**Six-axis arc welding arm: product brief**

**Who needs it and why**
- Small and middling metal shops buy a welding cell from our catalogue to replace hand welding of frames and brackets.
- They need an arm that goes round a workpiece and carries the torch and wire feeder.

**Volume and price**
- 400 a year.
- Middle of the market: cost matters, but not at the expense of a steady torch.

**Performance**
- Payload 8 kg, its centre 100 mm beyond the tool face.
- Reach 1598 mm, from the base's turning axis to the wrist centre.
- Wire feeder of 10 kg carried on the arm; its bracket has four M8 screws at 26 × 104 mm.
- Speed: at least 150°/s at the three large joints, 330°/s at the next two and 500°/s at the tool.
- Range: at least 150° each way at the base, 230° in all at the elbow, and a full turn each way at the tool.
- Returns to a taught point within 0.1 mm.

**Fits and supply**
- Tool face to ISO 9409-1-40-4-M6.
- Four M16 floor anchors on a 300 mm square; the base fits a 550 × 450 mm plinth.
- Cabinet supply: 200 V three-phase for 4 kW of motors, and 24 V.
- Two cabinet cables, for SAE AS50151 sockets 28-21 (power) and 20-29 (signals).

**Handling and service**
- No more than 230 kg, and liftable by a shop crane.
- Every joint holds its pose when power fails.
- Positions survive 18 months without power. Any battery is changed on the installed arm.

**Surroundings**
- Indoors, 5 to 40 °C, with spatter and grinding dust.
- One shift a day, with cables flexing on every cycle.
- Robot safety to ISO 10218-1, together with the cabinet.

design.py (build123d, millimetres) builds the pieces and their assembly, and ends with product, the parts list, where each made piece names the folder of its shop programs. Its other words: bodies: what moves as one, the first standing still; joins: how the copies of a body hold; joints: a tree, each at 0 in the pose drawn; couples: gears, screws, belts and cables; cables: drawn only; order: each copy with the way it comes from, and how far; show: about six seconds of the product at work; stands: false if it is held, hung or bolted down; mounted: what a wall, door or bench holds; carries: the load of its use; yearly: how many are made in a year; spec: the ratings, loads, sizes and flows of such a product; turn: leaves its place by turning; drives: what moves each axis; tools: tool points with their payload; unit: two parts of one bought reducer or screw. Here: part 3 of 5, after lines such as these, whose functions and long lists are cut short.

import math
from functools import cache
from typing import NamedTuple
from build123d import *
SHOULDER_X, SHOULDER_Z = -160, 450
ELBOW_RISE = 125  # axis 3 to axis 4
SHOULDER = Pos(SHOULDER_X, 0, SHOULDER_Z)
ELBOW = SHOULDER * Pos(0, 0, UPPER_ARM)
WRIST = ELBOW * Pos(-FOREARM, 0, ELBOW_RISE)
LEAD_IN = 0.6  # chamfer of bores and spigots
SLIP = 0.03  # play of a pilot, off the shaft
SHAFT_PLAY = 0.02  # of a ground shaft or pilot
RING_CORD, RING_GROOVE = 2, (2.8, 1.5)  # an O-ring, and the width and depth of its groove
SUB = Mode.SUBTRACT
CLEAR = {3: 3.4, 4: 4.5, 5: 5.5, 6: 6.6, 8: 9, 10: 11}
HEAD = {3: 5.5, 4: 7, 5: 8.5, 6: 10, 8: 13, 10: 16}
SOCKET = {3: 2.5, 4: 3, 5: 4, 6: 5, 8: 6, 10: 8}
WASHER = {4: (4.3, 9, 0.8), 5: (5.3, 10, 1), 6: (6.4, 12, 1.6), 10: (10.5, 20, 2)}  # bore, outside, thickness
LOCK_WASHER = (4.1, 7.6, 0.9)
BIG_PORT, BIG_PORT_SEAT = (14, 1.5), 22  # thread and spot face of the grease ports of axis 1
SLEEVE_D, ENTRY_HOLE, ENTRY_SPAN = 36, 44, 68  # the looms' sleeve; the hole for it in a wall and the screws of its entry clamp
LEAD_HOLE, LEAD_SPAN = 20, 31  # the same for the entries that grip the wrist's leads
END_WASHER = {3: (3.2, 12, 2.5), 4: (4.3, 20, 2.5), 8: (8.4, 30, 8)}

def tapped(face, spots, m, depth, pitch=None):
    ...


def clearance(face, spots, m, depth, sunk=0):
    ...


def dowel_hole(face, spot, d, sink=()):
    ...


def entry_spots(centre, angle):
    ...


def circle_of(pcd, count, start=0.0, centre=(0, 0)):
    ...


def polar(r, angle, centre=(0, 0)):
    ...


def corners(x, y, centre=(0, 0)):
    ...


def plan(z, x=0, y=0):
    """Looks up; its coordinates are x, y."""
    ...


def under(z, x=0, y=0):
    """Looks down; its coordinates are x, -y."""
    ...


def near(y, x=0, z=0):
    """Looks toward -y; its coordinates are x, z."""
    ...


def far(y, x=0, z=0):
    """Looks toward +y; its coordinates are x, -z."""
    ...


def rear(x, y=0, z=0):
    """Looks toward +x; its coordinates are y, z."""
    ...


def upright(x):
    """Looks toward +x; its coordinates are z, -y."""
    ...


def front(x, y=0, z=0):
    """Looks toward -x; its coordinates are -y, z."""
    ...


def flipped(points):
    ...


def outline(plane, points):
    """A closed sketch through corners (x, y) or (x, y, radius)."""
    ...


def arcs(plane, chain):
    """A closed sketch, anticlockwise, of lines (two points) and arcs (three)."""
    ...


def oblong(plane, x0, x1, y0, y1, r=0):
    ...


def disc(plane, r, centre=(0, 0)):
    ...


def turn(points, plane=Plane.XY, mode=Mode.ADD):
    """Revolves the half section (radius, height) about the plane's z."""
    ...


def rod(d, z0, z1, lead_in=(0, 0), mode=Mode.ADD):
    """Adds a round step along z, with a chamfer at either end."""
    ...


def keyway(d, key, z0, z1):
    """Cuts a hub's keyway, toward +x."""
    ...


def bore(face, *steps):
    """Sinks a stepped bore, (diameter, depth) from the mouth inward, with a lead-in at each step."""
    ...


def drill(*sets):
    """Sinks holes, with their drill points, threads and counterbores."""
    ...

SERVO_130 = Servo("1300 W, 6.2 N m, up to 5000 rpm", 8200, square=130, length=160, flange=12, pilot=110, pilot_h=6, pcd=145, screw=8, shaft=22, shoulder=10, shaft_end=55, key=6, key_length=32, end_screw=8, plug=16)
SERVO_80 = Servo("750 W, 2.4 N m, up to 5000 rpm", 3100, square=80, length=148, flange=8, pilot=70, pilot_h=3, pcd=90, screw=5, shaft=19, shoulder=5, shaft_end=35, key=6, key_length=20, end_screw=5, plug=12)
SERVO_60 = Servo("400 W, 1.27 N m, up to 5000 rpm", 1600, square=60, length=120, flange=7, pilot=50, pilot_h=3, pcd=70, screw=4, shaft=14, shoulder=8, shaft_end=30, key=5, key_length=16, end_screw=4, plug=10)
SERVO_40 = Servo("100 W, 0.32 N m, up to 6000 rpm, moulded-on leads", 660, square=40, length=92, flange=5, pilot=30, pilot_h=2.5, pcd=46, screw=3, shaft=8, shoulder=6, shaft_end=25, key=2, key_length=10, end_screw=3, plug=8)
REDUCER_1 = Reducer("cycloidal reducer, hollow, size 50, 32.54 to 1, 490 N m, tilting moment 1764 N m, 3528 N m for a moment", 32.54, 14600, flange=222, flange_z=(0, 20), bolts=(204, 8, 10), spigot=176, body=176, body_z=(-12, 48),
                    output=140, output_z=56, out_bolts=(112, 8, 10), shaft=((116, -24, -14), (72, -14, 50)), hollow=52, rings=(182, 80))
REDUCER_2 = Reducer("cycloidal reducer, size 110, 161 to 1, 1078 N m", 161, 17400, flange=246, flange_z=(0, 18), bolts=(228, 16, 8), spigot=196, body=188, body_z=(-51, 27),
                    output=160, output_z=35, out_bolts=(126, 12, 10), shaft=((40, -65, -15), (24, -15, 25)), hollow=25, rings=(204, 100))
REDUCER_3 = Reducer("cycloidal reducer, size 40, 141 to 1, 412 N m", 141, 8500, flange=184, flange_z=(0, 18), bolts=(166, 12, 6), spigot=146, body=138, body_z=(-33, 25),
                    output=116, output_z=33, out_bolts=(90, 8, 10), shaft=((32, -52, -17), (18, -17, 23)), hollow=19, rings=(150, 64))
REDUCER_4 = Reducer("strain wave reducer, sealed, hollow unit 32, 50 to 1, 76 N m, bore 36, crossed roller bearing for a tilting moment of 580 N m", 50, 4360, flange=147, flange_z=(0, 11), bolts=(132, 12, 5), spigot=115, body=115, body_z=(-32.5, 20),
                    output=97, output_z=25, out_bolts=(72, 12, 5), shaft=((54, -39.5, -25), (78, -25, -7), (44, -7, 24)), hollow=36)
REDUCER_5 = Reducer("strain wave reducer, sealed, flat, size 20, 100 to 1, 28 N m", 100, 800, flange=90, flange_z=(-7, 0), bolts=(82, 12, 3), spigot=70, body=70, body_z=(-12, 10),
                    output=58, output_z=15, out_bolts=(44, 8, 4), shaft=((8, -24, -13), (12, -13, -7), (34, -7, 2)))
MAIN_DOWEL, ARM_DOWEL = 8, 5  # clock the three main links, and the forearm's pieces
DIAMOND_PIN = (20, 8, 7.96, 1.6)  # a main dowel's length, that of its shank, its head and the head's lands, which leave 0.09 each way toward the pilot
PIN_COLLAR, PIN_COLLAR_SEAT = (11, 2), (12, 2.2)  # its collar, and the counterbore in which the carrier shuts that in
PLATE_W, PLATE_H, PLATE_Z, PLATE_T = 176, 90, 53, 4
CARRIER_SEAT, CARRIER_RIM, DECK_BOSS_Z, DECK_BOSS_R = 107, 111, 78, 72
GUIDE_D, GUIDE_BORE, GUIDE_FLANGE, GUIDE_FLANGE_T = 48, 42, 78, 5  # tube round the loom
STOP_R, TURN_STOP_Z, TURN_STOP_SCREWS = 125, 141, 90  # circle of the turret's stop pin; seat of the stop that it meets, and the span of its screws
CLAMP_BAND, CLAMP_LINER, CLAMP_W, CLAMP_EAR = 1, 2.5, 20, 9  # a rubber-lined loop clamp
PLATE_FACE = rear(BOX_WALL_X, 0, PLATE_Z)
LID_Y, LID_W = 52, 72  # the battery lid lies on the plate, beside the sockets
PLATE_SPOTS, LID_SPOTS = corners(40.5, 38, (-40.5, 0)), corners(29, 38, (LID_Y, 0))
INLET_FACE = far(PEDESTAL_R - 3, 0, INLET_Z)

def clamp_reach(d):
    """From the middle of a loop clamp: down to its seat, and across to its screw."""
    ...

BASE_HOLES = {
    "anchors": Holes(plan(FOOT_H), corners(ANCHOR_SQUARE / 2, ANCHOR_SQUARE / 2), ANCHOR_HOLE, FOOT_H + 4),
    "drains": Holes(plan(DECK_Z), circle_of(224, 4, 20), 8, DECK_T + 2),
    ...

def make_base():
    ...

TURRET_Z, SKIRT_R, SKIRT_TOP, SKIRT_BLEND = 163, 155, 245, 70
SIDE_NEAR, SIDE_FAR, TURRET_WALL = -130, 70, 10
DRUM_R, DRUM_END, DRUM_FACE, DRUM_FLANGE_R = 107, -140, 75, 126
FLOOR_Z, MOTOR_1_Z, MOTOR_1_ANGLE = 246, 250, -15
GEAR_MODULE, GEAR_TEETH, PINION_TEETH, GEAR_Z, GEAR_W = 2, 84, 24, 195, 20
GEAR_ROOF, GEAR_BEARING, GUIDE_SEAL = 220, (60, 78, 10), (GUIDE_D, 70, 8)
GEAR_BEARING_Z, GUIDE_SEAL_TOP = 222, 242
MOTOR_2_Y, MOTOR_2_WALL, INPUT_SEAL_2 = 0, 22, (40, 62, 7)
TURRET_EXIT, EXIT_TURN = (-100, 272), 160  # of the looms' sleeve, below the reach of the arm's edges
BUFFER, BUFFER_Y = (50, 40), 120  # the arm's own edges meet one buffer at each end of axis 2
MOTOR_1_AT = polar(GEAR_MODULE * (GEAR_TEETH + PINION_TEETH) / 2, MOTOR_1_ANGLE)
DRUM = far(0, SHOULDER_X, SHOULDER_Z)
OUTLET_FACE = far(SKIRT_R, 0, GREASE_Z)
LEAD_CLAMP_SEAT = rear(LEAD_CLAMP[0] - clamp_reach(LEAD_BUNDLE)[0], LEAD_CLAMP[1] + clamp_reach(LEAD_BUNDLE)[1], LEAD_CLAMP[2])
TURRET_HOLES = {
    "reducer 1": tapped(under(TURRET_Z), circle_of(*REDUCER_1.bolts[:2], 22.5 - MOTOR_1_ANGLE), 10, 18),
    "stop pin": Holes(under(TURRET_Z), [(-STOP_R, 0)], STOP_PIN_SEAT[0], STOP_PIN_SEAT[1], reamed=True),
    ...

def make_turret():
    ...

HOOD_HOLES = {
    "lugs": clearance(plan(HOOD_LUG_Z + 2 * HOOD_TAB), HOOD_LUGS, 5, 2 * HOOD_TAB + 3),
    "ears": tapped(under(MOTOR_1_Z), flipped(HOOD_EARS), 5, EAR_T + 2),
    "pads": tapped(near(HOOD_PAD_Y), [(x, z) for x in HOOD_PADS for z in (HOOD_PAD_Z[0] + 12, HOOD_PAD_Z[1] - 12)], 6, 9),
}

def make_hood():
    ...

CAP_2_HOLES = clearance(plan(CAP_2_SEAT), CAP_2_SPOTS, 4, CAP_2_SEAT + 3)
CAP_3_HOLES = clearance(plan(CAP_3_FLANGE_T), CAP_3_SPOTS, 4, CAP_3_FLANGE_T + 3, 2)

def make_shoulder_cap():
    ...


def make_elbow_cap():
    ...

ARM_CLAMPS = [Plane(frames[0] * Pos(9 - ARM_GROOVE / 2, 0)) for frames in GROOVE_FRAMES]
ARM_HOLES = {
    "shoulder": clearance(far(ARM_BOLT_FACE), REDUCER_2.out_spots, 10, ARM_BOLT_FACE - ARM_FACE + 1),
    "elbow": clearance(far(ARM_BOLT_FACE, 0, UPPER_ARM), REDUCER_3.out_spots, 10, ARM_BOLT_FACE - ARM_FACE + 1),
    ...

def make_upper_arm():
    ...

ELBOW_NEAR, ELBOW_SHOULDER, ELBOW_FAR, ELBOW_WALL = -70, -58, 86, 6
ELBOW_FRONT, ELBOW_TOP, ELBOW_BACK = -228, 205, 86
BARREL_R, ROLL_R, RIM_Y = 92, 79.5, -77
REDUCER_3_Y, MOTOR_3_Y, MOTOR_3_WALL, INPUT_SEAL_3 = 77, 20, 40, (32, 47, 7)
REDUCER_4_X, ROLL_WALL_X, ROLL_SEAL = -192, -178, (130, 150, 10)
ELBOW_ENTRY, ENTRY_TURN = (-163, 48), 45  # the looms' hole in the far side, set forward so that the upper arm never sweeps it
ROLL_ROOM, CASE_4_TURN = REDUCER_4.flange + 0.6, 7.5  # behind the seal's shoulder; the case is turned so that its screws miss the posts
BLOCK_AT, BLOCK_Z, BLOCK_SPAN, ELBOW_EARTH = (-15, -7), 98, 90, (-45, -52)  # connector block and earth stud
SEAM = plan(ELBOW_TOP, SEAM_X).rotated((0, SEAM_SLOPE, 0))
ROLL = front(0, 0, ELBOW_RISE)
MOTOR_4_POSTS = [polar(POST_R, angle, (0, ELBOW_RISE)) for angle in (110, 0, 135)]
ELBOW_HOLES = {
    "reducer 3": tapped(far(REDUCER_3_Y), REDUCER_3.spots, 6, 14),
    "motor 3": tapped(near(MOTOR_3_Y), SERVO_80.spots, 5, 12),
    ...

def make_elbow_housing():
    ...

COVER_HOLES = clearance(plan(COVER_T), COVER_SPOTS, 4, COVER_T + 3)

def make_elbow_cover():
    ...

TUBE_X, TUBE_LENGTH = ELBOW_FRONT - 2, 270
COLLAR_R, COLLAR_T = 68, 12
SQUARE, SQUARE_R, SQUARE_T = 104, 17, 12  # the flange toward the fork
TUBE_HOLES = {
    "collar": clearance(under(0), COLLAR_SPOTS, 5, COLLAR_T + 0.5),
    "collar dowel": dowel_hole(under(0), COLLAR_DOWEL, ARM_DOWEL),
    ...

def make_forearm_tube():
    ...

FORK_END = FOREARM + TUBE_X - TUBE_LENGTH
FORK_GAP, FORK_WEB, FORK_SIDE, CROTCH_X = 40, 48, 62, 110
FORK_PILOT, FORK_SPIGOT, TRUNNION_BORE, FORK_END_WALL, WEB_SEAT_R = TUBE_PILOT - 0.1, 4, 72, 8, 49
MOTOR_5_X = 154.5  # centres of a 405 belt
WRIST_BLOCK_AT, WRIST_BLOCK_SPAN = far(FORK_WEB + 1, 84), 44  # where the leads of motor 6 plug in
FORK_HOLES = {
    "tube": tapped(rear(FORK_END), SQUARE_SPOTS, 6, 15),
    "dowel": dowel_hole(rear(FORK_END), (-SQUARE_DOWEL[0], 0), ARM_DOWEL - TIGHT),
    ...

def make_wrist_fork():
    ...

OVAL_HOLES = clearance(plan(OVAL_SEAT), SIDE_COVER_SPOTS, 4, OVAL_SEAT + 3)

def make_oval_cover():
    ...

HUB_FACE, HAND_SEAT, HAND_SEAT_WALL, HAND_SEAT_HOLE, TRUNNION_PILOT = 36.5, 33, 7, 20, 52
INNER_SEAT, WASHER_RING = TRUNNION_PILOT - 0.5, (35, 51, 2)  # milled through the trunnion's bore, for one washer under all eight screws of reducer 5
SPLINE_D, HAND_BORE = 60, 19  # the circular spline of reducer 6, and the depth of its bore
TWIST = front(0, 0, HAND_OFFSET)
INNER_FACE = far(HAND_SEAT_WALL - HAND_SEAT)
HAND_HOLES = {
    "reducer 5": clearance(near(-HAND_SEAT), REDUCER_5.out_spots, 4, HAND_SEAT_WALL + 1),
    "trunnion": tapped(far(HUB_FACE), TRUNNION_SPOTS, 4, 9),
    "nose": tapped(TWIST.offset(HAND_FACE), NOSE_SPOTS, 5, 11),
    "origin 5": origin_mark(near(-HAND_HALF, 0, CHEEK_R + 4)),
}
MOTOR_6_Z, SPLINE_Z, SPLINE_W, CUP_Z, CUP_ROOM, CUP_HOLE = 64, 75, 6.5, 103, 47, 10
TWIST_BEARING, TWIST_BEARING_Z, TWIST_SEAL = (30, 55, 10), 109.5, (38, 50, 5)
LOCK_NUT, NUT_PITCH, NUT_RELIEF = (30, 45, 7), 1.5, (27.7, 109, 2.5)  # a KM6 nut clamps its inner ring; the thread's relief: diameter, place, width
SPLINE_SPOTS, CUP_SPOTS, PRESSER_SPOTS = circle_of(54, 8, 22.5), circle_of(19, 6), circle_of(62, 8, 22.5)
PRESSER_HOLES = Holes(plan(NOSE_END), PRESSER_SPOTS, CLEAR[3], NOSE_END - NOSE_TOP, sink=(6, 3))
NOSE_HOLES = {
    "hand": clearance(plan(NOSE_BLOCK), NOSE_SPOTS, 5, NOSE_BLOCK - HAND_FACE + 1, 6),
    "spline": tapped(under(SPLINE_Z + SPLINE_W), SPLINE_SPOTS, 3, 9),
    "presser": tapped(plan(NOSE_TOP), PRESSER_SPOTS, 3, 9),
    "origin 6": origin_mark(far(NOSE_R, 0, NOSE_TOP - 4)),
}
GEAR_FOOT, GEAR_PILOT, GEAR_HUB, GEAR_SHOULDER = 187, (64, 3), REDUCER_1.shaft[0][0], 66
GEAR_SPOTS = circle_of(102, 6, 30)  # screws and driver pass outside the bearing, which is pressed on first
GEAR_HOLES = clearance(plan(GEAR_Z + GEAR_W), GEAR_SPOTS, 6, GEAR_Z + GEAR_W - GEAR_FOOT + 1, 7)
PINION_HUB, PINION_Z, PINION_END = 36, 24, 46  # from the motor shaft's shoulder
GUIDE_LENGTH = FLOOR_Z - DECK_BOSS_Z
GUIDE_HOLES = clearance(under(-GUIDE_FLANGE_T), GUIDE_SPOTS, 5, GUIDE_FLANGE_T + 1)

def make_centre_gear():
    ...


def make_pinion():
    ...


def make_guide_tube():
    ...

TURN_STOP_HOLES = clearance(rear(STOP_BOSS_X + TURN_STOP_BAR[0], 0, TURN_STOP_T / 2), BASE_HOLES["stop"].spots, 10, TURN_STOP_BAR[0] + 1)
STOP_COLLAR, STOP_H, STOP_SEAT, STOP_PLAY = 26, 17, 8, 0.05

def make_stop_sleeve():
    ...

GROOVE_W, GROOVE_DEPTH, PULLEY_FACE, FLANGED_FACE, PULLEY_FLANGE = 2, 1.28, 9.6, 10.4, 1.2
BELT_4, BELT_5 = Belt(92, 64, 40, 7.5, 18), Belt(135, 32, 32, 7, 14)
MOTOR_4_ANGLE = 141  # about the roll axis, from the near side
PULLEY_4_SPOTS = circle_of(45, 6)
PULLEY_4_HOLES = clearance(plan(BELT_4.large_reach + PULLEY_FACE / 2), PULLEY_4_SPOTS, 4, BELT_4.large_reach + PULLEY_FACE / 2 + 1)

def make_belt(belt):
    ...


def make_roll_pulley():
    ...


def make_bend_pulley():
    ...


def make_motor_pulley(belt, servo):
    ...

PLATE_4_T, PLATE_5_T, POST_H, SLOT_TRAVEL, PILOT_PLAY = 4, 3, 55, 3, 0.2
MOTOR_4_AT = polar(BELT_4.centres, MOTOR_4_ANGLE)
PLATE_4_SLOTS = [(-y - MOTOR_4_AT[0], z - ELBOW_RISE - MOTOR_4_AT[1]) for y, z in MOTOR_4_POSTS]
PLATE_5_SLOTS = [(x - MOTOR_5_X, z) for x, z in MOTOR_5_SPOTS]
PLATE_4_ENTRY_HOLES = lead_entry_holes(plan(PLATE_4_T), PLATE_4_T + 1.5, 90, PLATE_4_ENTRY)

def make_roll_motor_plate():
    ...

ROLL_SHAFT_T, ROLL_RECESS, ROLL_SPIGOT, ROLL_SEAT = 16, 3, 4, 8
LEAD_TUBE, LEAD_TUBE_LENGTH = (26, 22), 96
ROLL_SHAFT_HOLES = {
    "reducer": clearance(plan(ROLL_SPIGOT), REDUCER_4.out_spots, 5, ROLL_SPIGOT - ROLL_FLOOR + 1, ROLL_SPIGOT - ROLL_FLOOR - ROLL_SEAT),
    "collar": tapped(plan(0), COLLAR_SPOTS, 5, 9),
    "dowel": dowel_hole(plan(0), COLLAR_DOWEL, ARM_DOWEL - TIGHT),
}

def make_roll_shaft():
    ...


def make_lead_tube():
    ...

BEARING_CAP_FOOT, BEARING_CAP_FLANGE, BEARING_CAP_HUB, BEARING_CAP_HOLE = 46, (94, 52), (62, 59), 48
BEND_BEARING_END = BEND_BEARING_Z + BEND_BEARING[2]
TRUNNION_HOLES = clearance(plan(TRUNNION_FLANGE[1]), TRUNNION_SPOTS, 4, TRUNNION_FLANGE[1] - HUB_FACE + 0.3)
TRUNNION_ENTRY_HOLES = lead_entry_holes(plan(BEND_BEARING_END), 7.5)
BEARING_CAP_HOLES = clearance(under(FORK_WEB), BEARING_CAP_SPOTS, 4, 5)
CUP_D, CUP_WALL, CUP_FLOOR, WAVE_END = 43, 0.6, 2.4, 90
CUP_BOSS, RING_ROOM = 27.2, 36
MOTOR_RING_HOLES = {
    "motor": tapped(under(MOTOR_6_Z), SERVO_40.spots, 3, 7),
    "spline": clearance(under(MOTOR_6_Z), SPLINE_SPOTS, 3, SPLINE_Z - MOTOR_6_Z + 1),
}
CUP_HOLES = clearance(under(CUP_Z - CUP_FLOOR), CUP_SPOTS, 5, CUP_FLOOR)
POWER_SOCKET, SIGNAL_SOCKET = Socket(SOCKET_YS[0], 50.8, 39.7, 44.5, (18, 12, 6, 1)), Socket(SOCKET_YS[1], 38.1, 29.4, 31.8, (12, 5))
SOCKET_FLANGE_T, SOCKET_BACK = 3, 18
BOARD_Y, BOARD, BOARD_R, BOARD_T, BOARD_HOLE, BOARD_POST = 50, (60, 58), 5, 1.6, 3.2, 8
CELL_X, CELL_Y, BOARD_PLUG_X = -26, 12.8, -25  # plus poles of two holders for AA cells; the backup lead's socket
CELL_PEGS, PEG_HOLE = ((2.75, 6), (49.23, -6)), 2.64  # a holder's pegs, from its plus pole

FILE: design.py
BOARD_SPOTS, EARTH_AT = corners(24, 25), (-28, -24)
PLATE_HOLES = {
    "sockets": tapped(plan(PLATE_T), POWER_SOCKET.spots + SIGNAL_SOCKET.spots, 3, PLATE_T + 2),
    "earth": tapped(under(0), flipped([EARTH_AT]), 4, PLATE_T + 2),
}
LID_HOLES = tapped(under(0), corners(*BOARD_SPOTS[0], (BOARD_Y, 0)), 3, PLATE_T + 2)


def make_connector_plate():
    with BuildPart() as plate:
        with BuildSketch():
            RectangleRounded(PLATE_W, PLATE_H, 6)
            with Locations(PLATE_SPOTS + LID_SPOTS):
                Circle(CLEAR[5] / 2, mode=SUB)
            with Locations((BOARD_Y, 0)):
                RectangleRounded(BOARD[0] + 2, BOARD[1] + 2, BOARD_R, mode=SUB)
            for socket in (POWER_SOCKET, SIGNAL_SOCKET):
                with Locations((socket.y, 0)):
                    Circle(socket.shell / 2 + 0.5, mode=SUB)
        extrude(amount=PLATE_T)
        drill(*PLATE_HOLES.values())
    return plate.part


def make_battery_lid():
    """Carries the battery board out through the plate's window."""
    with BuildPart() as lid:
        with BuildSketch():
            with Locations((LID_Y, 0)):
                RectangleRounded(LID_W, PLATE_H, 6)
            with Locations(LID_SPOTS):
                Circle(CLEAR[5] / 2, mode=SUB)
        extrude(amount=PLATE_T)
        drill(LID_HOLES)
    return lid.part


def make_battery_board():
    with BuildPart() as board:
        with BuildSketch():
            RectangleRounded(*BOARD, BOARD_R)
            with Locations(BOARD_SPOTS):
                Circle(BOARD_HOLE / 2, mode=SUB)
            with Locations((CELL_X, CELL_Y), (CELL_X, -CELL_Y)), Locations(*CELL_PEGS):
                Circle(PEG_HOLE / 2, mode=SUB)
        extrude(amount=BOARD_T)
    return board.part


# ================================================================ Bought drives
GEAR_THREADS = tapped(under(REDUCER_1.shaft[0][1]), GEAR_SPOTS, 6, 11)
PULLEY_THREADS = tapped(under(REDUCER_4.shaft[0][1]), PULLEY_4_SPOTS, 4, 9.5)
SHAFT_5_THREAD = tapped(under(REDUCER_5.shaft[0][1]), [(0, 0)], 3, 7.5)
SHAFT_5_KEY = Pos(0, 0, sum(REDUCER_5.shaft[0][1:]) / 2 - SERVO_40.key_seat.position.Z) * SERVO_40.key_seat

INPUT_SEATS = {REDUCER_2: 66 - DRUM_FACE, REDUCER_3: 62 - REDUCER_3_Y}  # where the end screws bear


def motor_plug(servo, k):
    middle = servo.plugs[k]
    extrude(disc(rear(middle.X + servo.plug / 2, 0, middle.Z), servo.plug_sizes[k] / 2), -1.5 * servo.plug)


def make_stator(servo):
    half, back = servo.square / 2, -0.62 * servo.length
    with BuildPart() as stator:
        extrude(oblong(plan(0), -half, half, -half, half, 0.09 * servo.square), back)
        for x, y in servo.spots:  # the corners are relieved for the screws
            room = HEAD[servo.screw] / 2 + 0.5
            extrude(oblong(plan(-servo.flange).rotated((0, 0, math.degrees(math.atan2(y, x)))), servo.pcd / 2 - room, servo.square, -half, half), back, mode=SUB)
        rod(servo.pilot - SLIP, 0, servo.pilot_h, (0, 0.5))
        motor_plug(servo, 0)
        rod(0.45 * servo.square + 1, back + 5, -servo.flange - 4, mode=SUB)
        rod(servo.shaft + 4 + 2 * SLIP, back, servo.pilot_h, mode=SUB)
        drill(clearance(plan(0), servo.spots, servo.screw, servo.flange))
    return stator.part


def make_brake(servo):
    with BuildPart() as brake:
        rod(0.9 * servo.square, -0.8 * servo.length, -0.62 * servo.length, (1, 0))
        rod(servo.shaft + 1, -0.8 * servo.length, 0, mode=SUB)
    return brake.part


def make_encoder(servo):
    with BuildPart() as encoder:
        rod(0.72 * servo.square, -servo.length, -0.8 * servo.length, (2, 0))
        motor_plug(servo, 1)
        rod(0.5 * servo.shaft + 1, -0.92 * servo.length, 0, mode=SUB)
    return encoder.part


def key_sketch(plane, servo):
    r, x = servo.key / 2, (servo.key_length - servo.key) / 2
    return arcs(plane, [((-x, -r), (x, -r)), ((x, -r), (x + r, 0), (x, r)), ((x, r), (-x, r)), ((-x, r), (-x - r, 0), (-x, -r))])


def make_rotor(servo):
    back = -0.62 * servo.length
    with BuildPart() as rotor:
        rod(0.5 * servo.shaft, -0.9 * servo.length, 0)
        rod(servo.shaft, -0.79 * servo.length, 0)
        rod(servo.shaft + 4, back + 1, servo.shoulder)
        rod(0.45 * servo.square, back + 6, -servo.flange - 5)
        rod(servo.shaft - SHAFT_PLAY, servo.shoulder, servo.shaft_end, (0, 0.5))
        extrude(key_sketch(Plane(servo.key_seat), servo), servo.key, mode=SUB)
        drill(servo.end_hole)
    return rotor.part


def make_key(servo):
    with BuildPart() as key:
        extrude(key_sketch(plan(0), servo), servo.key)
    return key.part


def input_room(reducer):
    for d, z0, z1 in reducer.shaft:
        rod(d + 1, z0 - 0.5, z1 + 0.5, mode=SUB)
    if reducer.hollow:
        rod(reducer.hollow, reducer.body_z[0], reducer.output_z, mode=SUB)


def ring_groove(ring_bore, z0):
    r, (w, depth) = (ring_bore + RING_CORD) / 2, RING_GROOVE
    turn([(r - w / 2, z0), (r + w / 2, z0), (r + w / 2, z0 + depth), (r - w / 2, z0 + depth)], mode=SUB)


def make_reducer_case(reducer):
    back, face = reducer.body_z
    with BuildPart() as case:
        rod(reducer.body - SLIP, back, face, (LEAD_IN, LEAD_IN))
        if reducer.spigot > reducer.body:
            rod(reducer.spigot - SLIP, -12, 0, (LEAD_IN, 0))
        rod(reducer.flange, *reducer.flange_z, (0.5, 0.5))
        rod(reducer.output + 0.2, back + 5, face, mode=SUB)
        input_room(reducer)
        if reducer.rings:
            ring_groove(reducer.rings[0], 0)
        drill(clearance(plan(reducer.flange_z[1]), reducer.spots, reducer.bolts[2], reducer.flange_z[1] - reducer.flange_z[0]))
    return case.part


def make_reducer_output(reducer):
    with BuildPart() as output:
        rod(reducer.output - SLIP, reducer.body_z[0] + 5.1, reducer.output_z, (0, LEAD_IN))
        input_room(reducer)
        drill(reducer.out_holes)
        if reducer.rings:
            ring_groove(reducer.rings[1], reducer.output_z - RING_GROOVE[1])
            drill(dowel_hole(plan(reducer.output_z), reducer.dowel, MAIN_DOWEL))
    return output.part


def make_reducer_input(reducer, servo=None):
    (_, start, _), end = reducer.shaft[0], reducer.shaft[-1][2]
    with BuildPart() as shaft:
        for k, (d, z0, z1) in enumerate(reducer.shaft):
            rod(d - SHAFT_PLAY, z0, z1, (0 if k else 0.5, 0))
        if reducer in INPUT_SEATS:  # an input gear, keyed to its motor
            depth = servo.shaft_end - servo.shoulder + 1
            bore(under(start), (servo.shaft, depth))
            keyway(servo.shaft, servo.key, start, start + depth)
            drill(clearance(plan(end), [(0, 0)], servo.end_screw, end - start, end - INPUT_SEATS[reducer]))
        elif reducer.hollow:
            rod(reducer.hollow, start, end, mode=SUB)
        if reducer is REDUCER_1:
            bore(under(start), GEAR_PILOT)
            drill(GEAR_THREADS)
        if reducer is REDUCER_4:
            drill(PULLEY_THREADS)
        if reducer is REDUCER_5:
            extrude(key_sketch(Plane(SHAFT_5_KEY), servo), servo.key, mode=SUB)
            drill(SHAFT_5_THREAD)
    return shaft.part


def make_circular_spline():
    with BuildPart() as spline:
        rod(SPLINE_D - SLIP, SPLINE_Z, SPLINE_Z + SPLINE_W, (0.3, 0.3))
        rod(CUP_D + 0.2, SPLINE_Z, CUP_Z, mode=SUB)
        drill(clearance(under(SPLINE_Z), SPLINE_SPOTS, 3, SPLINE_W))
    return spline.part


def make_flexspline():
    floor = CUP_Z - CUP_FLOOR
    with BuildPart() as cup:
        rod(CUP_D, SPLINE_Z + 0.5, floor + CUP_WALL, (0, 0.5))
        rod(CUP_BOSS, floor, CUP_Z)
        rod(CUP_D - 2 * CUP_WALL, SPLINE_Z, floor, mode=SUB)
        rod(CUP_HOLE, SPLINE_Z, CUP_Z, mode=SUB)
        drill(CUP_HOLES)
    return cup.part


def make_wave_generator():
    start = MOTOR_6_Z + SERVO_40.shoulder
    with BuildPart() as wave:
        rod(18, start, WAVE_END)
        rod(CUP_D - 2 * CUP_WALL - 0.2, SPLINE_Z + 0.5, SPLINE_Z + 7, (0.4, 0.4))
        bore(under(start), (SERVO_40.shaft, WAVE_END - start))
        keyway(SERVO_40.shaft, SERVO_40.key, start, WAVE_END)
    return wave.part


# ================================================================ Standard parts
PLUGS = {10: (1, 8, 14, 5), BIG_PORT[0]: (BIG_PORT[1], 12, 19, 6)}  # DIN 908: pitch, length, collar, hexagon socket
PLUG_RINGS = {10: (10.2, 13.5, 1), BIG_PORT[0]: (14.2, 18, 1.5)}
POST_STUD = {5: 7, 3: 3}
LAMP_THREAD, LAMP_BEZEL, LAMP_DOME = 16, (28, 3), (24, 16)
LOOMS = ((20, 6.5), (10, -11.5))  # the power and the signal loom: diameter, place in the sleeve
LEAD_ENTRY, LEAD_PITCH = (26, 6, 4.5), 3.5  # a split entry that grips single leads: diameter, height, radius of its ears; each lead's place off its middle
WRIST_LEADS = (5, 4)  # of a wrist motor with its brake, and of its encoder
ROLL_LEADS = [(x, y, d) for x in (-LEAD_PITCH, LEAD_PITCH) for y, d in zip((LEAD_PITCH, -LEAD_PITCH), WRIST_LEADS)]
BEND_LEADS = [(0, y, d) for y, d in zip((-LEAD_PITCH, LEAD_PITCH), WRIST_LEADS)]
GUIDE_LINER, ROLL_LINER = (GUIDE_BORE, 38, 20, 4), (LEAD_TUBE[1], 18, 10, 2.5)  # hole, bore, length, lip
LINER_GRIP = 0.1  # a liner is this much larger than its hole; at 5 C the larger one loses half of it
ENTRY_R, ENTRY_H, ENTRY_EAR = 28, 16, (8, 8)  # a split clamp that grips the sleeve and closes its hole; its ears' radius and thickness
BUFFER_STUD = 16
BLOCK, BLOCK_EAR, BLOCK_SOCKET = (20, 78, 32), 4, (7, 2.5, 0.1)  # a socket's depth, the step from a plug's grip to its nose, and the nose's play
PLUG_LENGTHS = {26: 26, 15: 18, 10: 14}
POWER_CODE, SIGNAL_CODE, LAMP_CODE = 160, 90, 125  # degrees between the two flats of a nose: no plug enters a socket of another voltage
BLOCK_PLUGS = {  # diameter, code, the side of the block, place across and above its foot; 2.5 or more of air lies between any two
    "power loom": (26, POWER_CODE, -1, 23, 16), "signal loom": (15, SIGNAL_CODE, -1, -28, 9.5), "motor 4": (10, POWER_CODE, -1, -27, 25),
    "motor 5": (10, POWER_CODE, -1, -12, 10), "encoder 5": (10, SIGNAL_CODE, -1, 1, 10), "motor 6": (10, POWER_CODE, -1, -12, 24), "encoder 6": (10, SIGNAL_CODE, -1, 1, 24),
    "motor 3": (15, POWER_CODE, 1, -28, 9.5), "encoder 3": (10, SIGNAL_CODE, 1, -12, 10), "encoder 4": (10, SIGNAL_CODE, 1, 1, 24), "lamp": (10, LAMP_CODE, 1, -27, 25),
}
PLUG_FACES = {name: (rear if side > 0 else front)(side * BLOCK[0] / 2, y, z) for name, (*_, side, y, z) in BLOCK_PLUGS.items()}
WRIST_BLOCK = (30, 32, 20)
TERMINAL_T, TERMINAL_LENGTH = 0.8, 16


def hexagon(plane, across):
    return outline(plane, circle_of(across / math.cos(math.radians(30)), 6))


@cache
def make_screw(m, length):
    with BuildPart() as screw:
        rod(m, -length, 0, (0.12 * m, 0))
        rod(HEAD[m], 0, m, (0, 0.1 * m))
        extrude(hexagon(plan(m), SOCKET[m]), -0.55 * m, mode=SUB)
    return screw.part


@cache
def make_ring(inside, outside, thickness):
    with BuildPart() as ring:
        turn([(inside / 2, 0), (outside / 2, 0), (outside / 2, thickness), (inside / 2, thickness)])
    return ring.part


@cache
def make_dowel(d):
    with BuildPart() as dowel:
        rod(d, 0, round(2.4 * d / 2) * 2, (0.1 * d, 0.1 * d))
    return dowel.part


@cache
def make_diamond_pin():
    """The round shank is pressed in as far as the collar. The head bears on two lands along y, so it clocks a carrier and leaves the centring to the pilot."""
    length, shank, head, land = DIAMOND_PIN
    slope = math.tan(math.radians(30))
    tip = math.sqrt(head**2 - land**2) / 2 + land / 2 / slope
    with BuildPart() as pin:
        rod(head, shank, length, (0, 0.1 * MAIN_DOWEL))
        extrude(outline(plan(0), [(tip * slope, 0), (0, tip), (-tip * slope, 0), (0, -tip)]), length, mode=Mode.INTERSECT)
        rod(MAIN_DOWEL, 0, shank, (0.1 * MAIN_DOWEL, 0))
        rod(PIN_COLLAR[0], shank, shank + PIN_COLLAR[1])
    return pin.part


def make_o_ring(ring_bore):
    with BuildPart() as ring:
        Torus((ring_bore + RING_CORD) / 2, RING_CORD / 2)
    return ring.part


def make_shaft_seal(d, outside, w):
    r, h = d / 2, (outside - d) / 2
    case = [(0.93, 0), (1, 0.1), (1, 0.9), (0.93, 1), (0.76, 1), (0.72, 0.95), (0.72, 0.28)]
    lip = [(0.3, 0.28), (0.25, 0.42), (0.3, 0.56), (0.3, 0.76), (0.36, 0.8), (0.36, 0.88), (0.3, 0.95), (0.23, 0.95), (0, 0.72), (0.205, 0.28), (0.22, 0)]
    with BuildPart() as seal:
        turn([(r + a * h, b * w) for a, b in case] + [(r + a * w, b * w) for a, b in lip])
    return seal.part


def make_bearing_ring(size, outer):
    d, outside, w = size
    middle, edge = (d + outside) / 4, 0.04 * w
    seat, race, way = (outside / 2, middle + 0.05, 1) if outer else (d / 2, middle - 0.05, -1)
    land = middle + way * 0.075 * (outside - d)
    with BuildPart() as ring:
        turn([(seat - way * edge, 0), (seat, edge), (seat, w - edge), (seat - way * edge, w), (land, w), (land, 0.8 * w), (race, 0.7 * w), (race, 0.3 * w), (land, 0.2 * w), (land, 0)])
    return ring.part


def make_split_ring(size, gap):
    with BuildPart() as ring:
        add(make_ring(*size))
        extrude(oblong(plan(0), 0, size[1], -gap / 2, gap / 2), size[2], mode=SUB)
    return ring.part


@cache
def make_grease_plug(d):
    _, length, collar, socket = PLUGS[d]
    with BuildPart() as plug:
        rod(d, -length, 0, (0.7, 0))
        rod(collar, 0, 3, (0, 0.5))
        extrude(hexagon(plan(3), socket), -socket, mode=SUB)
    return plug.part


@cache
def make_buffer():
    d, height = BUFFER
    with BuildPart() as buffer:
        turn([(0, 0), (d / 2, 0), (d / 2, height, 5), (0, height)])
        rod(10, -BUFFER_STUD, 0, (1, 0))
    return buffer.part


def post_thread(m, height):
    return tapped(plan(height), [(0, 0)], m, 1.8 * m)


def make_post(m, height):
    with BuildPart() as post:
        extrude(hexagon(plan(0), {5: 8, 3: 5.5}[m]), height)
        rod(m, -POST_STUD[m], 0, (0.12 * m, 0))
        rod(m, height - post_thread(m, height).depth, height, mode=SUB)
    return post.part


def make_lamp():
    d, h = LAMP_DOME
    with BuildPart() as lamp:
        rod(20, -LAMP_THREAD, 0, (1, 0))
        rod(LAMP_BEZEL[0], 0, LAMP_BEZEL[1], (0, 1))
        turn([(0, 0), (d / 2, 0), (d / 2, h, d / 2 - 2), (0, h)])
    return lamp.part


def make_lead_entry(leads):
    d, height, ear = LEAD_ENTRY
    with BuildPart() as entry:
        with BuildSketch():
            SlotCenterToCenter(LEAD_SPAN, 2 * ear)
            Circle(d / 2)
        extrude(amount=height)
        rod(LEAD_HOLE - 0.4, -PLATE_4_T, 0, (LEAD_IN, 0))
        for x, y, lead_d in leads:
            bore(plan(height, x, y), (lead_d, height))
            bore(under(-PLATE_4_T, x, y), (lead_d, height))
        drill(clearance(plan(height), circle_of(LEAD_SPAN, 2), 3, height))
    return entry.part


def make_lock_nut():
    thread, outside, width = LOCK_NUT
    with BuildPart() as nut:
        turn([(thread / 2, 0), (outside / 2, 0), (outside / 2, width - 2), (TWIST_SEAL[0] / 2, width), (thread / 2, width)])
        with BuildSketch():
            with PolarLocations(outside / 2, 4):
                Rectangle(4, 5)
        extrude(amount=width, mode=SUB)
    return nut.part


@cache
def make_liner(size):
    """A flanged bush with a rounded mouth, which keeps cables off a steel edge."""
    hole, d, length, lip = size
    seat = (hole + LINER_GRIP) / 2
    with BuildPart() as liner:
        turn([(d / 2, lip, lip), (d / 2, -length, 1), (seat - 0.4, -length), (seat, 0.4 - length), (seat, 0), (hole / 2 + 2.5, 0), (hole / 2 + 2.5, lip, 0.8)])
    return liner.part


@cache
def make_loom_entry():
    r, t = ENTRY_EAR
    ears = entry_spots((0, 0), 0)
    with BuildPart() as entry:
        with BuildSketch():
            SlotCenterToCenter(ENTRY_SPAN, 2 * r)
        extrude(amount=t)
        turn([(0, 0), (ENTRY_R, 0), (ENTRY_R, ENTRY_H, 4), (0, ENTRY_H)])
        bore(plan(ENTRY_H), (SLEEVE_D, ENTRY_H))
        drill(clearance(plan(t), ears, 5, t))
    return entry.part


@cache
def make_loop_clamp(d):
    """Stands on its screw's seat; the cables pass along y, on the +x side."""
    r, reach = clamp_reach(d)
    with BuildPart() as clamp:
        extrude(disc(near(0, reach, r), r), CLAMP_W / 2, both=True)
        extrude(outline(plan(0), [(-8, -CLAMP_W / 2, 7), (reach, -CLAMP_W / 2), (reach, CLAMP_W / 2), (-8, CLAMP_W / 2, 7)]), 2 * CLAMP_BAND)
        extrude(disc(near(0, reach, r), d / 2), CLAMP_W, both=True, mode=SUB)
        drill(clearance(plan(2 * CLAMP_BAND), [(0, 0)], 6, 2 * CLAMP_BAND))
    return clamp.part


def make_socket(socket):
    half = socket.square / 2
    with BuildPart() as body:
        extrude(oblong(plan(0), -half, half, -half, half, 4), SOCKET_FLANGE_T)
        rod(socket.shell, -SOCKET_BACK - PLATE_T, 20, (1, 1))
        rod(socket.shell - 5, 7, 20, mode=SUB)
        extrude(oblong(plan(7), -1.5, 1.5, socket.shell / 2 - 4.5, socket.shell / 2 - 2), 12)  # key
        for count in socket.pins:
            for spot in circle_of(1.6 * count if count > 1 else 0, count):
                extrude(disc(plan(7), 0.8, spot), 8)
        drill(clearance(plan(SOCKET_FLANGE_T), corners(socket.pitch / 2, socket.pitch / 2), 3, SOCKET_FLANGE_T))
    return body.part


def plug_nose(face, d, code, play=0.0):
    """Round, with two flats that key and code it."""
    r = d / 2 - BLOCK_SOCKET[1] - play
    half = math.degrees(math.acos(1 - 0.6 / r))
    chain = [(-half, half), (half, code / 2, code - half), (code - half, code + half), (code + half, 180 + code / 2, -half)]
    return arcs(face, [[polar(r, angle) for angle in edge] for edge in chain])


def make_connector_block():
    length, width, height = BLOCK
    ears = circle_of(BLOCK_SPAN, 2, 90)
    with BuildPart() as block:
        extrude(oblong(plan(0), -7, 7, ears[1][1] - 6, ears[0][1] + 6, 3), BLOCK_EAR)
        extrude(oblong(plan(0), -length / 2, length / 2, -width / 2, width / 2, 1), height)
        for name, (d, code, *_) in BLOCK_PLUGS.items():
            extrude(plug_nose(PLUG_FACES[name], d, code), -BLOCK_SOCKET[0], mode=SUB)
        drill(clearance(plan(BLOCK_EAR), ears, 4, BLOCK_EAR))
    return block.part


@cache
def make_plug(d, code):
    depth, _, play = BLOCK_SOCKET
    with BuildPart() as plug:
        rod(d, 0, PLUG_LENGTHS[d], (0, 1))
        extrude(plug_nose(plan(0), d, code, play), 0.5 - depth)
    return plug.part


def make_wrist_block():
    length, width, height = WRIST_BLOCK
    with BuildPart() as block:
        extrude(oblong(plan(0), -5, 5, -WRIST_BLOCK_SPAN / 2 - 4, WRIST_BLOCK_SPAN / 2 + 4, 3), BLOCK_EAR)
        extrude(oblong(plan(0), -length / 2, length / 2, -width / 2, width / 2, 1), height)
        extrude(oblong(plan(height), -length, length, -0.5, 0.5), -3, mode=SUB)  # between its two plugs
        drill(clearance(plan(BLOCK_EAR), FORK_HOLES["block"].spots, 3, BLOCK_EAR))
    return block.part


def make_ring_terminal():
    with BuildPart() as terminal:
        extrude(oblong(plan(0), -4, 9, -4, 4, 3), TERMINAL_T)
        extrude(disc(rear(7, 0, 2.2), 2.2), TERMINAL_LENGTH - 7)
        rod(WASHER[4][0], 0, TERMINAL_T, mode=SUB)
    return terminal.part


# ================================================================ Where the pieces stand
FLIP = Rot(180, 0, 0)


def up(z, angle=0.0):
    return Pos(0, 0, z) * Rot(0, 0, angle)


def at(holes, frame=Location(), above=None):
    """The seats of the screws that go through these holes."""
    return holes.seats((-holes.sink[1] if holes.sink else 0) if above is None else above, frame)


def motor_seats(servo, frame):
    return [frame * Pos(x, y, -servo.flange) * FLIP for x, y in servo.spots]


def case_seats(reducer, frame):
    side, flip = (reducer.flange_z[1], Location()) if reducer.flange_z[1] else (reducer.flange_z[0], FLIP)
    return [frame * Pos(x, y, side) * flip for x, y in reducer.spots]


PLATE = PLATE_FACE.location
LID, TURN_STOP = PLATE * up(PLATE_T), up(TURN_STOP_Z)
BOARD_AT = LID * Pos(BOARD_Y, 0, -BOARD_POST) * FLIP
TERMINALS = [*at(PLATE_HOLES["earth"], PLATE), at(ELBOW_HOLES["earth"], ELBOW)[0] * up(0, 180), at(ARM_HOLES["earth"], SHOULDER)[0] * up(0, 90)]
GUIDE = up(DECK_BOSS_Z)
OUTPUT_1 = under(TURRET_Z).location
CASE_1 = OUTPUT_1 * up(0, -MOTOR_1_ANGLE)
GEAR = up(0, MOTOR_1_ANGLE)
MOTOR_1 = under(MOTOR_1_Z, *MOTOR_1_AT).location * up(0, 180)
ROTOR_1 = MOTOR_1 * up(0, -MOTOR_1_ANGLE - 180 / PINION_TEETH)
MOTOR_2, CASE_2 = DRUM.location * up(MOTOR_2_Y), DRUM.location * up(DRUM_FACE)
CAP_2 = near(DRUM_END, SHOULDER_X, SHOULDER_Z).location
MOTOR_3, CASE_3 = ELBOW * far(MOTOR_3_Y).location, ELBOW * far(REDUCER_3_Y).location
CAP_3, COVER = ELBOW * near(RIM_Y).location, ELBOW * SEAM.location
CASE_4, TUBE = ELBOW * ROLL.location * up(-REDUCER_4_X), ELBOW * ROLL.location * up(-TUBE_X)
INPUT_4 = CASE_4 * up(0, MOTOR_4_ANGLE + BELT_4.clocks[0])
PULLEY_4 = INPUT_4 * up(REDUCER_4.shaft[0][1]) * FLIP
MOTOR_4 = ELBOW * ROLL.location * Pos(*MOTOR_4_AT, -ROLL_WALL_X - POST_H - PLATE_4_T)
ROTOR_4 = MOTOR_4 * up(0, MOTOR_4_ANGLE + BELT_4.clocks[1])
BLOCK_PLACE = ELBOW * Pos(*BLOCK_AT, BLOCK_Z)
CASE_5, CHEEK = WRIST * far(-FORK_WEB).location, WRIST * far(0).location
INPUT_5 = CASE_5 * up(0, BELT_5.clocks[0])
PULLEY_5 = INPUT_5 * up(REDUCER_5.shaft[0][2]) * FLIP
PLATE_5_AT = WRIST * near(-FORK_WEB, MOTOR_5_X).location
MOTOR_5, ROTOR_5 = PLATE_5_AT * up(0, -90), PLATE_5_AT * up(0, -BELT_5.clocks[1])
OVALS = [WRIST * near(-FORK_SIDE).location, WRIST * far(FORK_SIDE).location]
HAND = WRIST * TWIST.location
ROTOR_6 = HAND * up(MOTOR_6_Z)
MOTOR_6 = ROTOR_6 * up(0, -90)

STOPS, STOP_PIN = at(ELBOW_HOLES["stops"], ELBOW, 0), at(TURRET_HOLES["stop pin"])[0]
POSTS = [ELBOW * rear(ROLL_WALL_X, y, z).location for y, z in MOTOR_4_POSTS]
ENTRIES = [far(SIDE_FAR, *TURRET_EXIT).location * up(0, -EXIT_TURN), ELBOW * far(ELBOW_FAR, *ELBOW_ENTRY).location * up(0, -ENTRY_TURN)]
GUIDE_LINERS = [GUIDE * up(GUIDE_LENGTH), GUIDE * up(-GUIDE_FLANGE_T) * FLIP]
ROLL_LINERS = [TUBE * up(-LEAD_TUBE_LENGTH) * FLIP, TUBE * up(ROLL_SPIGOT)]
ROLL_ENTRIES = [ELBOW * Pos(0, 0, ELBOW_RISE) * upright(ROLL_WALL_X + POST_H + PLATE_4_T).location, WRIST * upright(FORK_END + FORK_SPIGOT).location]
BEND_ENTRY, RING_PLACE = CHEEK * up(BEND_BEARING_END), WRIST * INNER_FACE.location
COLLAR_SEATS, SQUARE_SEATS = ([seat * FLIP for seat in at(TUBE_HOLES[joint], TUBE, -t)] for joint, t in (("collar", COLLAR_T), ("square", SQUARE_T)))
BASE_CLAMPS, LOOM_CLAMPS = [seat * up(0, 90) for seat in at(BASE_HOLES["clamps"])], [SHOULDER * seat.location for seat in ARM_CLAMPS]
MOTOR_CLAMP, WRIST_BLOCK_PLACE = LEAD_CLAMP_SEAT.location * up(0, 180), WRIST * WRIST_BLOCK_AT.location
ARM_WASHERS = [at(ARM_HOLES[hub], SHOULDER) for hub in ("shoulder", "elbow")]
PORTS = [*at(TURRET_HOLES["grease 2"]), *at(ARM_HOLES["grease"], SHOULDER), *at(ELBOW_HOLES["grease"], ELBOW)]
BIG_PORTS = [INLET_FACE.location, OUTLET_FACE.location]
PIN_DEPTH = PIN_COLLAR_SEAT[1] + DIAMOND_PIN[1]
MAIN_DOWELS = [*at(BASE_HOLES["dowel"], above=-PIN_DEPTH), *at(ARM_HOLES["shoulder dowel"], SHOULDER, -PIN_DEPTH), *at(ARM_HOLES["elbow dowel"], SHOULDER, -PIN_DEPTH)]
ARM_DOWELS = [*at(TUBE_HOLES["collar dowel"], TUBE, -6), *at(TUBE_HOLES["square dowel"], TUBE, -6)]
SMALL_PULLEY_END = FLANGED_FACE / 2 + PULLEY_FLANGE
ENDS = {  # the washers that hold pinion, pulleys and wave generator on their shafts
    "pinion": ROTOR_1 * up(SERVO_130.shoulder + PINION_END),
    "rotor 4": ROTOR_4 * up(SERVO_60.shoulder + BELT_4.small_reach + SMALL_PULLEY_END),
    "rotor 5": ROTOR_5 * up(SERVO_40.shoulder + BELT_5.small_reach + SMALL_PULLEY_END),
    "input 5": PULLEY_5 * up(BELT_5.large_reach + PULLEY_FACE / 2),
    "rotor 6": HAND * up(WAVE_END),
}
SLOTS_4 = [MOTOR_4 * Pos(x, y) * FLIP for x, y in PLATE_4_SLOTS]
SLOTS_5 = [PLATE_5_AT * Pos(x, y, PLATE_5_T) for x, y in PLATE_5_SLOTS]


class Bolting(NamedTuple):
    """Like socket screws that close one joint."""

    m: int
    length: int
    body: str
    seats: list


BOLTS = {
    "carrier 1": Bolting(10, 45, "base", at(BASE_HOLES["carrier"])),
    "guide": Bolting(5, 16, "base", at(GUIDE_HOLES, GUIDE)),
    "plate": Bolting(5, 12, "base", at(BASE_HOLES["plate"], above=PLATE_T)),
    "lid": Bolting(5, 16, "base", at(BASE_HOLES["lid"], above=2 * PLATE_T)),
    "turn stop": Bolting(10, 40, "base", at(TURN_STOP_HOLES, TURN_STOP)),
    "sockets": Bolting(3, 6, "base", at(PLATE_HOLES["sockets"], PLATE, SOCKET_FLANGE_T)),
    "board": Bolting(3, 6, "base", at(LID_HOLES, LID, BOARD_POST + BOARD_T)),
    "earth": Bolting(4, 6, "base", [TERMINALS[0] * up(TERMINAL_T + LOCK_WASHER[2])]),
    "elbow earth": Bolting(4, 8, "elbow", [TERMINALS[1] * up(TERMINAL_T + LOCK_WASHER[2])]),
    "arm earth": Bolting(4, 8, "upper arm", [TERMINALS[2] * up(TERMINAL_T + LOCK_WASHER[2])]),
    "base clamps": Bolting(6, 12, "base", [place * up(2 * CLAMP_BAND) for place in BASE_CLAMPS]),
    "lead clamp": Bolting(6, 12, "turret", [MOTOR_CLAMP * up(2 * CLAMP_BAND)]),
    "arm clamps": Bolting(6, 12, "upper arm", [place * up(2 * CLAMP_BAND) for place in LOOM_CLAMPS]),
    "turret entry": Bolting(5, 16, "turret", at(TURRET_HOLES["entry"], above=ENTRY_EAR[1])),
    "elbow entry": Bolting(5, 16, "elbow", at(ELBOW_HOLES["entry"], ELBOW, ENTRY_EAR[1])),
    "case 1": Bolting(10, 35, "turret", case_seats(REDUCER_1, CASE_1)),
    "gear": Bolting(6, 30, "centre gear", at(GEAR_HOLES, GEAR)),
    "pinion": Bolting(8, 25, "rotor 1", [ENDS["pinion"] * up(END_WASHER[8][2])]),
    "stops": Bolting(8, 45, "elbow", [place * up(STOP_SEAT) for place in STOPS]),
    "motor 1": Bolting(8, 25, "turret", motor_seats(SERVO_130, MOTOR_1)),
    "motor 2": Bolting(8, 25, "turret", motor_seats(SERVO_130, MOTOR_2)),
    "input 2": Bolting(8, 25, "rotor 2", [CASE_2 * up(INPUT_SEATS[REDUCER_2])]),
    "case 2": Bolting(8, 30, "turret", case_seats(REDUCER_2, CASE_2)),
    "cap 2": Bolting(4, 16, "turret", at(CAP_2_HOLES, CAP_2)),

    "hood": Bolting(5, 25, "turret", at(HOOD_HOLES["lugs"])),
    "hood ears": Bolting(5, 25, "turret", at(TURRET_HOLES["hood ears"])),
    "carrier 2": Bolting(10, 35, "upper arm", at(ARM_HOLES["shoulder"], SHOULDER, WASHER[10][2])),
    "carrier 3": Bolting(10, 35, "upper arm", at(ARM_HOLES["elbow"], SHOULDER, WASHER[10][2])),
    "case 3": Bolting(6, 30, "elbow", case_seats(REDUCER_3, CASE_3)),
    "motor 3": Bolting(5, 16, "elbow", motor_seats(SERVO_80, MOTOR_3)),
    "input 3": Bolting(5, 16, "rotor 3", [CASE_3 * up(INPUT_SEATS[REDUCER_3])]),
    "cap 3": Bolting(4, 12, "elbow", at(CAP_3_HOLES, CAP_3)),
    "case 4": Bolting(5, 20, "elbow", case_seats(REDUCER_4, CASE_4 * up(0, CASE_4_TURN))),
    "pulley 4": Bolting(4, 20, "input 4", at(PULLEY_4_HOLES, PULLEY_4)),
    "motor 4": Bolting(4, 12, "elbow", motor_seats(SERVO_60, MOTOR_4)),
    "rotor 4": Bolting(4, 12, "rotor 4", [ENDS["rotor 4"] * up(END_WASHER[4][2])]),
    "plate 4": Bolting(5, 12, "elbow", [slot * up(WASHER[5][2]) for slot in SLOTS_4]),
    "plate entry": Bolting(3, 10, "elbow", [seat * FLIP for seat in at(PLATE_4_ENTRY_HOLES, MOTOR_4, -PLATE_4_T - LEAD_ENTRY[1])]),
    "block": Bolting(4, 12, "elbow", at(ELBOW_HOLES["block"], ELBOW, BLOCK_EAR)),
    "cover": Bolting(4, 12, "elbow", at(COVER_HOLES, COVER)),
    "roll shaft": Bolting(5, 16, "forearm", at(ROLL_SHAFT_HOLES["reducer"], TUBE)),
    "collar": Bolting(5, 20, "forearm", [seat * up(WASHER[5][2]) for seat in COLLAR_SEATS]),
    "square": Bolting(6, 25, "forearm", [seat * up(WASHER[6][2]) for seat in SQUARE_SEATS]),
    "fork entry": Bolting(3, 12, "forearm", at(FORK_HOLES["entry"], WRIST, LEAD_ENTRY[1])),
    "case 5": Bolting(3, 12, "forearm", case_seats(REDUCER_5, CASE_5)),
    "motor 5": Bolting(3, 8, "forearm", motor_seats(SERVO_40, MOTOR_5)),
    **{body: Bolting(3, 10, body, [ENDS[body] * up(END_WASHER[3][2])]) for body in ("rotor 5", "input 5", "rotor 6")},
    "plate 5": Bolting(4, 10, "forearm", [slot * up(WASHER[4][2]) for slot in SLOTS_5]),
    "bearing cap": Bolting(4, 12, "forearm", [seat * FLIP for seat in at(BEARING_CAP_HOLES, CHEEK, FORK_WEB - BEARING_CAP_FLANGE[1])]),
    "wrist block": Bolting(3, 10, "forearm", at(FORK_HOLES["block"], WRIST, BLOCK_EAR)),
    "near oval": Bolting(4, 12, "forearm", at(OVAL_HOLES, OVALS[0])),
    "far oval": Bolting(4, 12, "forearm", at(OVAL_HOLES, OVALS[1])),
    "hand": Bolting(4, 16, "hand", [seat * FLIP for seat in at(HAND_HOLES["reducer 5"], WRIST, -HAND_SEAT_WALL - WASHER_RING[2])]),
    "hand entry": Bolting(3, 12, "hand", at(TRUNNION_ENTRY_HOLES, CHEEK, LEAD_ENTRY[1])),
    "trunnion": Bolting(4, 12, "hand", at(TRUNNION_HOLES, CHEEK)),
    "motor 6": Bolting(3, 10, "hand", motor_seats(SERVO_40, MOTOR_6)),
    "spline": Bolting(3, 25, "hand", at(MOTOR_RING_HOLES["spline"], HAND)),
    "nose": Bolting(5, 30, "hand", at(NOSE_HOLES["hand"], HAND)),
    "presser": Bolting(3, 10, "hand", at(PRESSER_HOLES, HAND)),
    "cup": Bolting(5, 12, "flange", at(CUP_HOLES, HAND)),
}


def seats(m, length):
    return [seat for b in BOLTS.values() if b[:2] == (m, length) for seat in b.seats]


def plug_places(d, code):
    return [BLOCK_PLACE * PLUG_FACES[name].location for name, plug in BLOCK_PLUGS.items() if plug[:2] == (d, code)]


def rings_of(reducer, frame):
    """The middle planes of a reducer's two O-rings."""
    return frame * up(RING_GROOVE[1] / 2), frame * up(reducer.output_z - RING_GROOVE[1] / 2)


if __name__ == "__main__":
    stator_130, rotor_130, brake_130, encoder_130, key_130 = make_stator(SERVO_130), make_rotor(SERVO_130), make_brake(SERVO_130), make_encoder(SERVO_130), make_key(SERVO_130)
    oval_cover, stop_sleeve, key_40 = make_oval_cover(), make_stop_sleeve(), make_key(SERVO_40)
    motor_post, board_post, roll_entry, terminal = make_post(5, POST_H), make_post(3, BOARD_POST), make_lead_entry(ROLL_LEADS), make_ring_terminal()
    assembly = Compound(children=[
        make_base(),  # Base-1
        GUIDE * make_guide_tube(),  # Guide tube-1
        GUIDE * up(RING_GROOVE[1] / 2) * make_o_ring(GUIDE_D),  # Guide O-ring-1
        PLATE * make_connector_plate(),  # Connector plate-1
        PLATE * Pos(POWER_SOCKET.y, 0, PLATE_T) * make_socket(POWER_SOCKET),  # Power socket-1
        PLATE * Pos(SIGNAL_SOCKET.y, 0, PLATE_T) * make_socket(SIGNAL_SOCKET),  # Signal socket-1
        LID * make_battery_lid(),  # Battery lid-1
        *[seat * board_post for seat in at(LID_HOLES, LID)],  # Board post
        BOARD_AT * make_battery_board(),  # Battery board-1
        *[place * terminal for place in TERMINALS],  # Earth terminal
        *[place * up(TERMINAL_T) * make_split_ring(LOCK_WASHER, 0.5) for place in TERMINALS],  # Lock washer
        make_turret(),  # Turret-1
        make_hood(),  # Hood-1
        CASE_1 * make_reducer_case(REDUCER_1),  # Reducer 1 case-1
        OUTPUT_1 * make_reducer_output(REDUCER_1),  # Reducer 1 output-1
        CASE_1 * make_reducer_input(REDUCER_1),  # Reducer 1 input-1
        rings_of(REDUCER_1, CASE_1)[0] * make_o_ring(REDUCER_1.rings[0]),  # Case 1 O-ring-1
        rings_of(REDUCER_1, CASE_1)[1] * make_o_ring(REDUCER_1.rings[1]),  # Output 1 O-ring-1
        GEAR * make_centre_gear(),  # Centre gear-1
        up(GEAR_BEARING_Z) * make_bearing_ring(GEAR_BEARING, True),  # Gear bearing outer ring-1
        up(GEAR_BEARING_Z) * make_bearing_ring(GEAR_BEARING, False),  # Gear bearing inner ring-1
        up(GUIDE_SEAL_TOP) * FLIP * make_shaft_seal(*GUIDE_SEAL),  # Guide seal-1
        ROTOR_1 * up(SERVO_130.shoulder) * make_pinion(),  # Pinion-1
        ENDS["pinion"] * make_ring(*END_WASHER[8]),  # End washer M8-1
        MOTOR_1 * up(RING_GROOVE[1] / 2) * make_o_ring(SERVO_130.pilot),  # Pilot O-ring-1
        *[place * stator_130 for place in (MOTOR_1, MOTOR_2)],  # Main motor stator
        *[place * rotor_130 for place in (ROTOR_1, MOTOR_2)],  # Main motor rotor
        *[place * brake_130 for place in (MOTOR_1, MOTOR_2)],  # Main motor brake
        *[place * encoder_130 for place in (MOTOR_1, MOTOR_2)],  # Main motor encoder
        *[place * SERVO_130.key_seat * key_130 for place in (ROTOR_1, MOTOR_2)],  # Main motor key
        DRUM.location * up(MOTOR_2_WALL - INPUT_SEAL_2[2]) * make_shaft_seal(*INPUT_SEAL_2),  # Shoulder seal-1
        CASE_2 * make_reducer_case(REDUCER_2),  # Reducer 2 case-1
        CASE_2 * make_reducer_output(REDUCER_2),  # Reducer 2 output-1
        CASE_2 * make_reducer_input(REDUCER_2, SERVO_130),  # Reducer 2 input-1
        rings_of(REDUCER_2, CASE_2)[0] * make_o_ring(REDUCER_2.rings[0]),  # Case 2 O-ring-1
        rings_of(REDUCER_2, CASE_2)[1] * make_o_ring(REDUCER_2.rings[1]),  # Output 2 O-ring-1
        CAP_2 * make_shoulder_cap(),  # Shoulder cap-1
        SHOULDER * make_upper_arm(),  # Upper arm-1
        *[seat * make_ring(*WASHER[10]) for hub in ARM_WASHERS for seat in hub],  # Washer M10
        ELBOW * make_elbow_housing(),  # Elbow housing-1
        CASE_3 * make_reducer_case(REDUCER_3),  # Reducer 3 case-1
        CASE_3 * make_reducer_output(REDUCER_3),  # Reducer 3 output-1
        CASE_3 * make_reducer_input(REDUCER_3, SERVO_80),  # Reducer 3 input-1
        rings_of(REDUCER_3, CASE_3)[0] * make_o_ring(REDUCER_3.rings[0]),  # Case 3 O-ring-1
        rings_of(REDUCER_3, CASE_3)[1] * make_o_ring(REDUCER_3.rings[1]),  # Output 3 O-ring-1
        ELBOW * far(MOTOR_3_WALL - INPUT_SEAL_3[2]).location * make_shaft_seal(*INPUT_SEAL_3),  # Elbow seal-1
        MOTOR_3 * make_stator(SERVO_80),  # Elbow motor stator-1
        MOTOR_3 * make_rotor(SERVO_80),  # Elbow motor rotor-1
        MOTOR_3 * make_brake(SERVO_80),  # Elbow motor brake-1
        MOTOR_3 * make_encoder(SERVO_80),  # Elbow motor encoder-1
        MOTOR_3 * SERVO_80.key_seat * make_key(SERVO_80),  # Elbow motor key-1
        CAP_3 * make_elbow_cap(),  # Elbow cap-1
        COVER * make_elbow_cover(),  # Elbow cover-1
        at(ELBOW_HOLES["lamp"], ELBOW)[0] * make_lamp(),  # Servo lamp-1
        BLOCK_PLACE * make_connector_block(),  # Connector block-1
        *[place * make_plug(26, POWER_CODE) for place in plug_places(26, POWER_CODE)],  # Large plug
        *[place * make_plug(15, POWER_CODE) for place in plug_places(15, POWER_CODE)],  # Middle plug
        *[place * make_plug(10, POWER_CODE) for place in plug_places(10, POWER_CODE)],  # Small plug
        *[place * make_plug(15, SIGNAL_CODE) for place in plug_places(15, SIGNAL_CODE)],  # Middle signal plug
        *[place * make_plug(10, SIGNAL_CODE) for place in plug_places(10, SIGNAL_CODE)],  # Small signal plug
        *[place * make_plug(10, LAMP_CODE) for place in plug_places(10, LAMP_CODE)],  # Lamp plug
        CASE_4 * up(0, CASE_4_TURN) * make_reducer_case(REDUCER_4),  # Reducer 4 case-1
        CASE_4 * make_reducer_output(REDUCER_4),  # Reducer 4 output-1
        INPUT_4 * make_reducer_input(REDUCER_4),  # Reducer 4 input-1
        PULLEY_4 * make_roll_pulley(),  # Roll pulley-1
        CASE_4 * up(REDUCER_4.shaft[0][1] - BELT_4.large_reach, MOTOR_4_ANGLE) * make_belt(BELT_4),  # Roll belt-1
        ROTOR_4 * up(SERVO_60.shoulder) * make_motor_pulley(BELT_4, SERVO_60),  # Roll motor pulley-1
        ENDS["rotor 4"] * make_ring(*END_WASHER[4]),  # End washer M4-1
        *[seat * motor_post for seat in POSTS],  # Motor post
        MOTOR_4 * make_roll_motor_plate(),  # Roll motor plate-1
        *[slot * make_ring(*WASHER[5]) for slot in SLOTS_4 + COLLAR_SEATS],  # Washer M5
        *[seat * make_ring(*WASHER[6]) for seat in SQUARE_SEATS],  # Washer M6
        MOTOR_4 * make_stator(SERVO_60),  # Roll motor stator-1
        ROTOR_4 * make_rotor(SERVO_60),  # Roll motor rotor-1
        MOTOR_4 * make_brake(SERVO_60),  # Roll motor brake-1
        MOTOR_4 * make_encoder(SERVO_60),  # Roll motor encoder-1
        ROTOR_4 * SERVO_60.key_seat * make_key(SERVO_60),  # Roll motor key-1
        ELBOW * ROLL.location * up(-ELBOW_FRONT) * FLIP * make_shaft_seal(*ROLL_SEAL),  # Roll seal-1
        TUBE * make_roll_shaft(),  # Roll shaft-1
        TUBE * make_lead_tube(),  # Lead tube-1
        TUBE * make_forearm_tube(),  # Forearm tube-1
        WRIST * make_wrist_fork(),  # Wrist fork-1
        *[place * oval_cover for place in OVALS],  # Oval cover
        CASE_5 * make_reducer_case(REDUCER_5),  # Reducer 5 case-1
        CASE_5 * make_reducer_output(REDUCER_5),  # Reducer 5 output-1
        INPUT_5 * make_reducer_input(REDUCER_5, SERVO_40),  # Reducer 5 input-1
        PULLEY_5 * make_bend_pulley(),  # Bend pulley-1
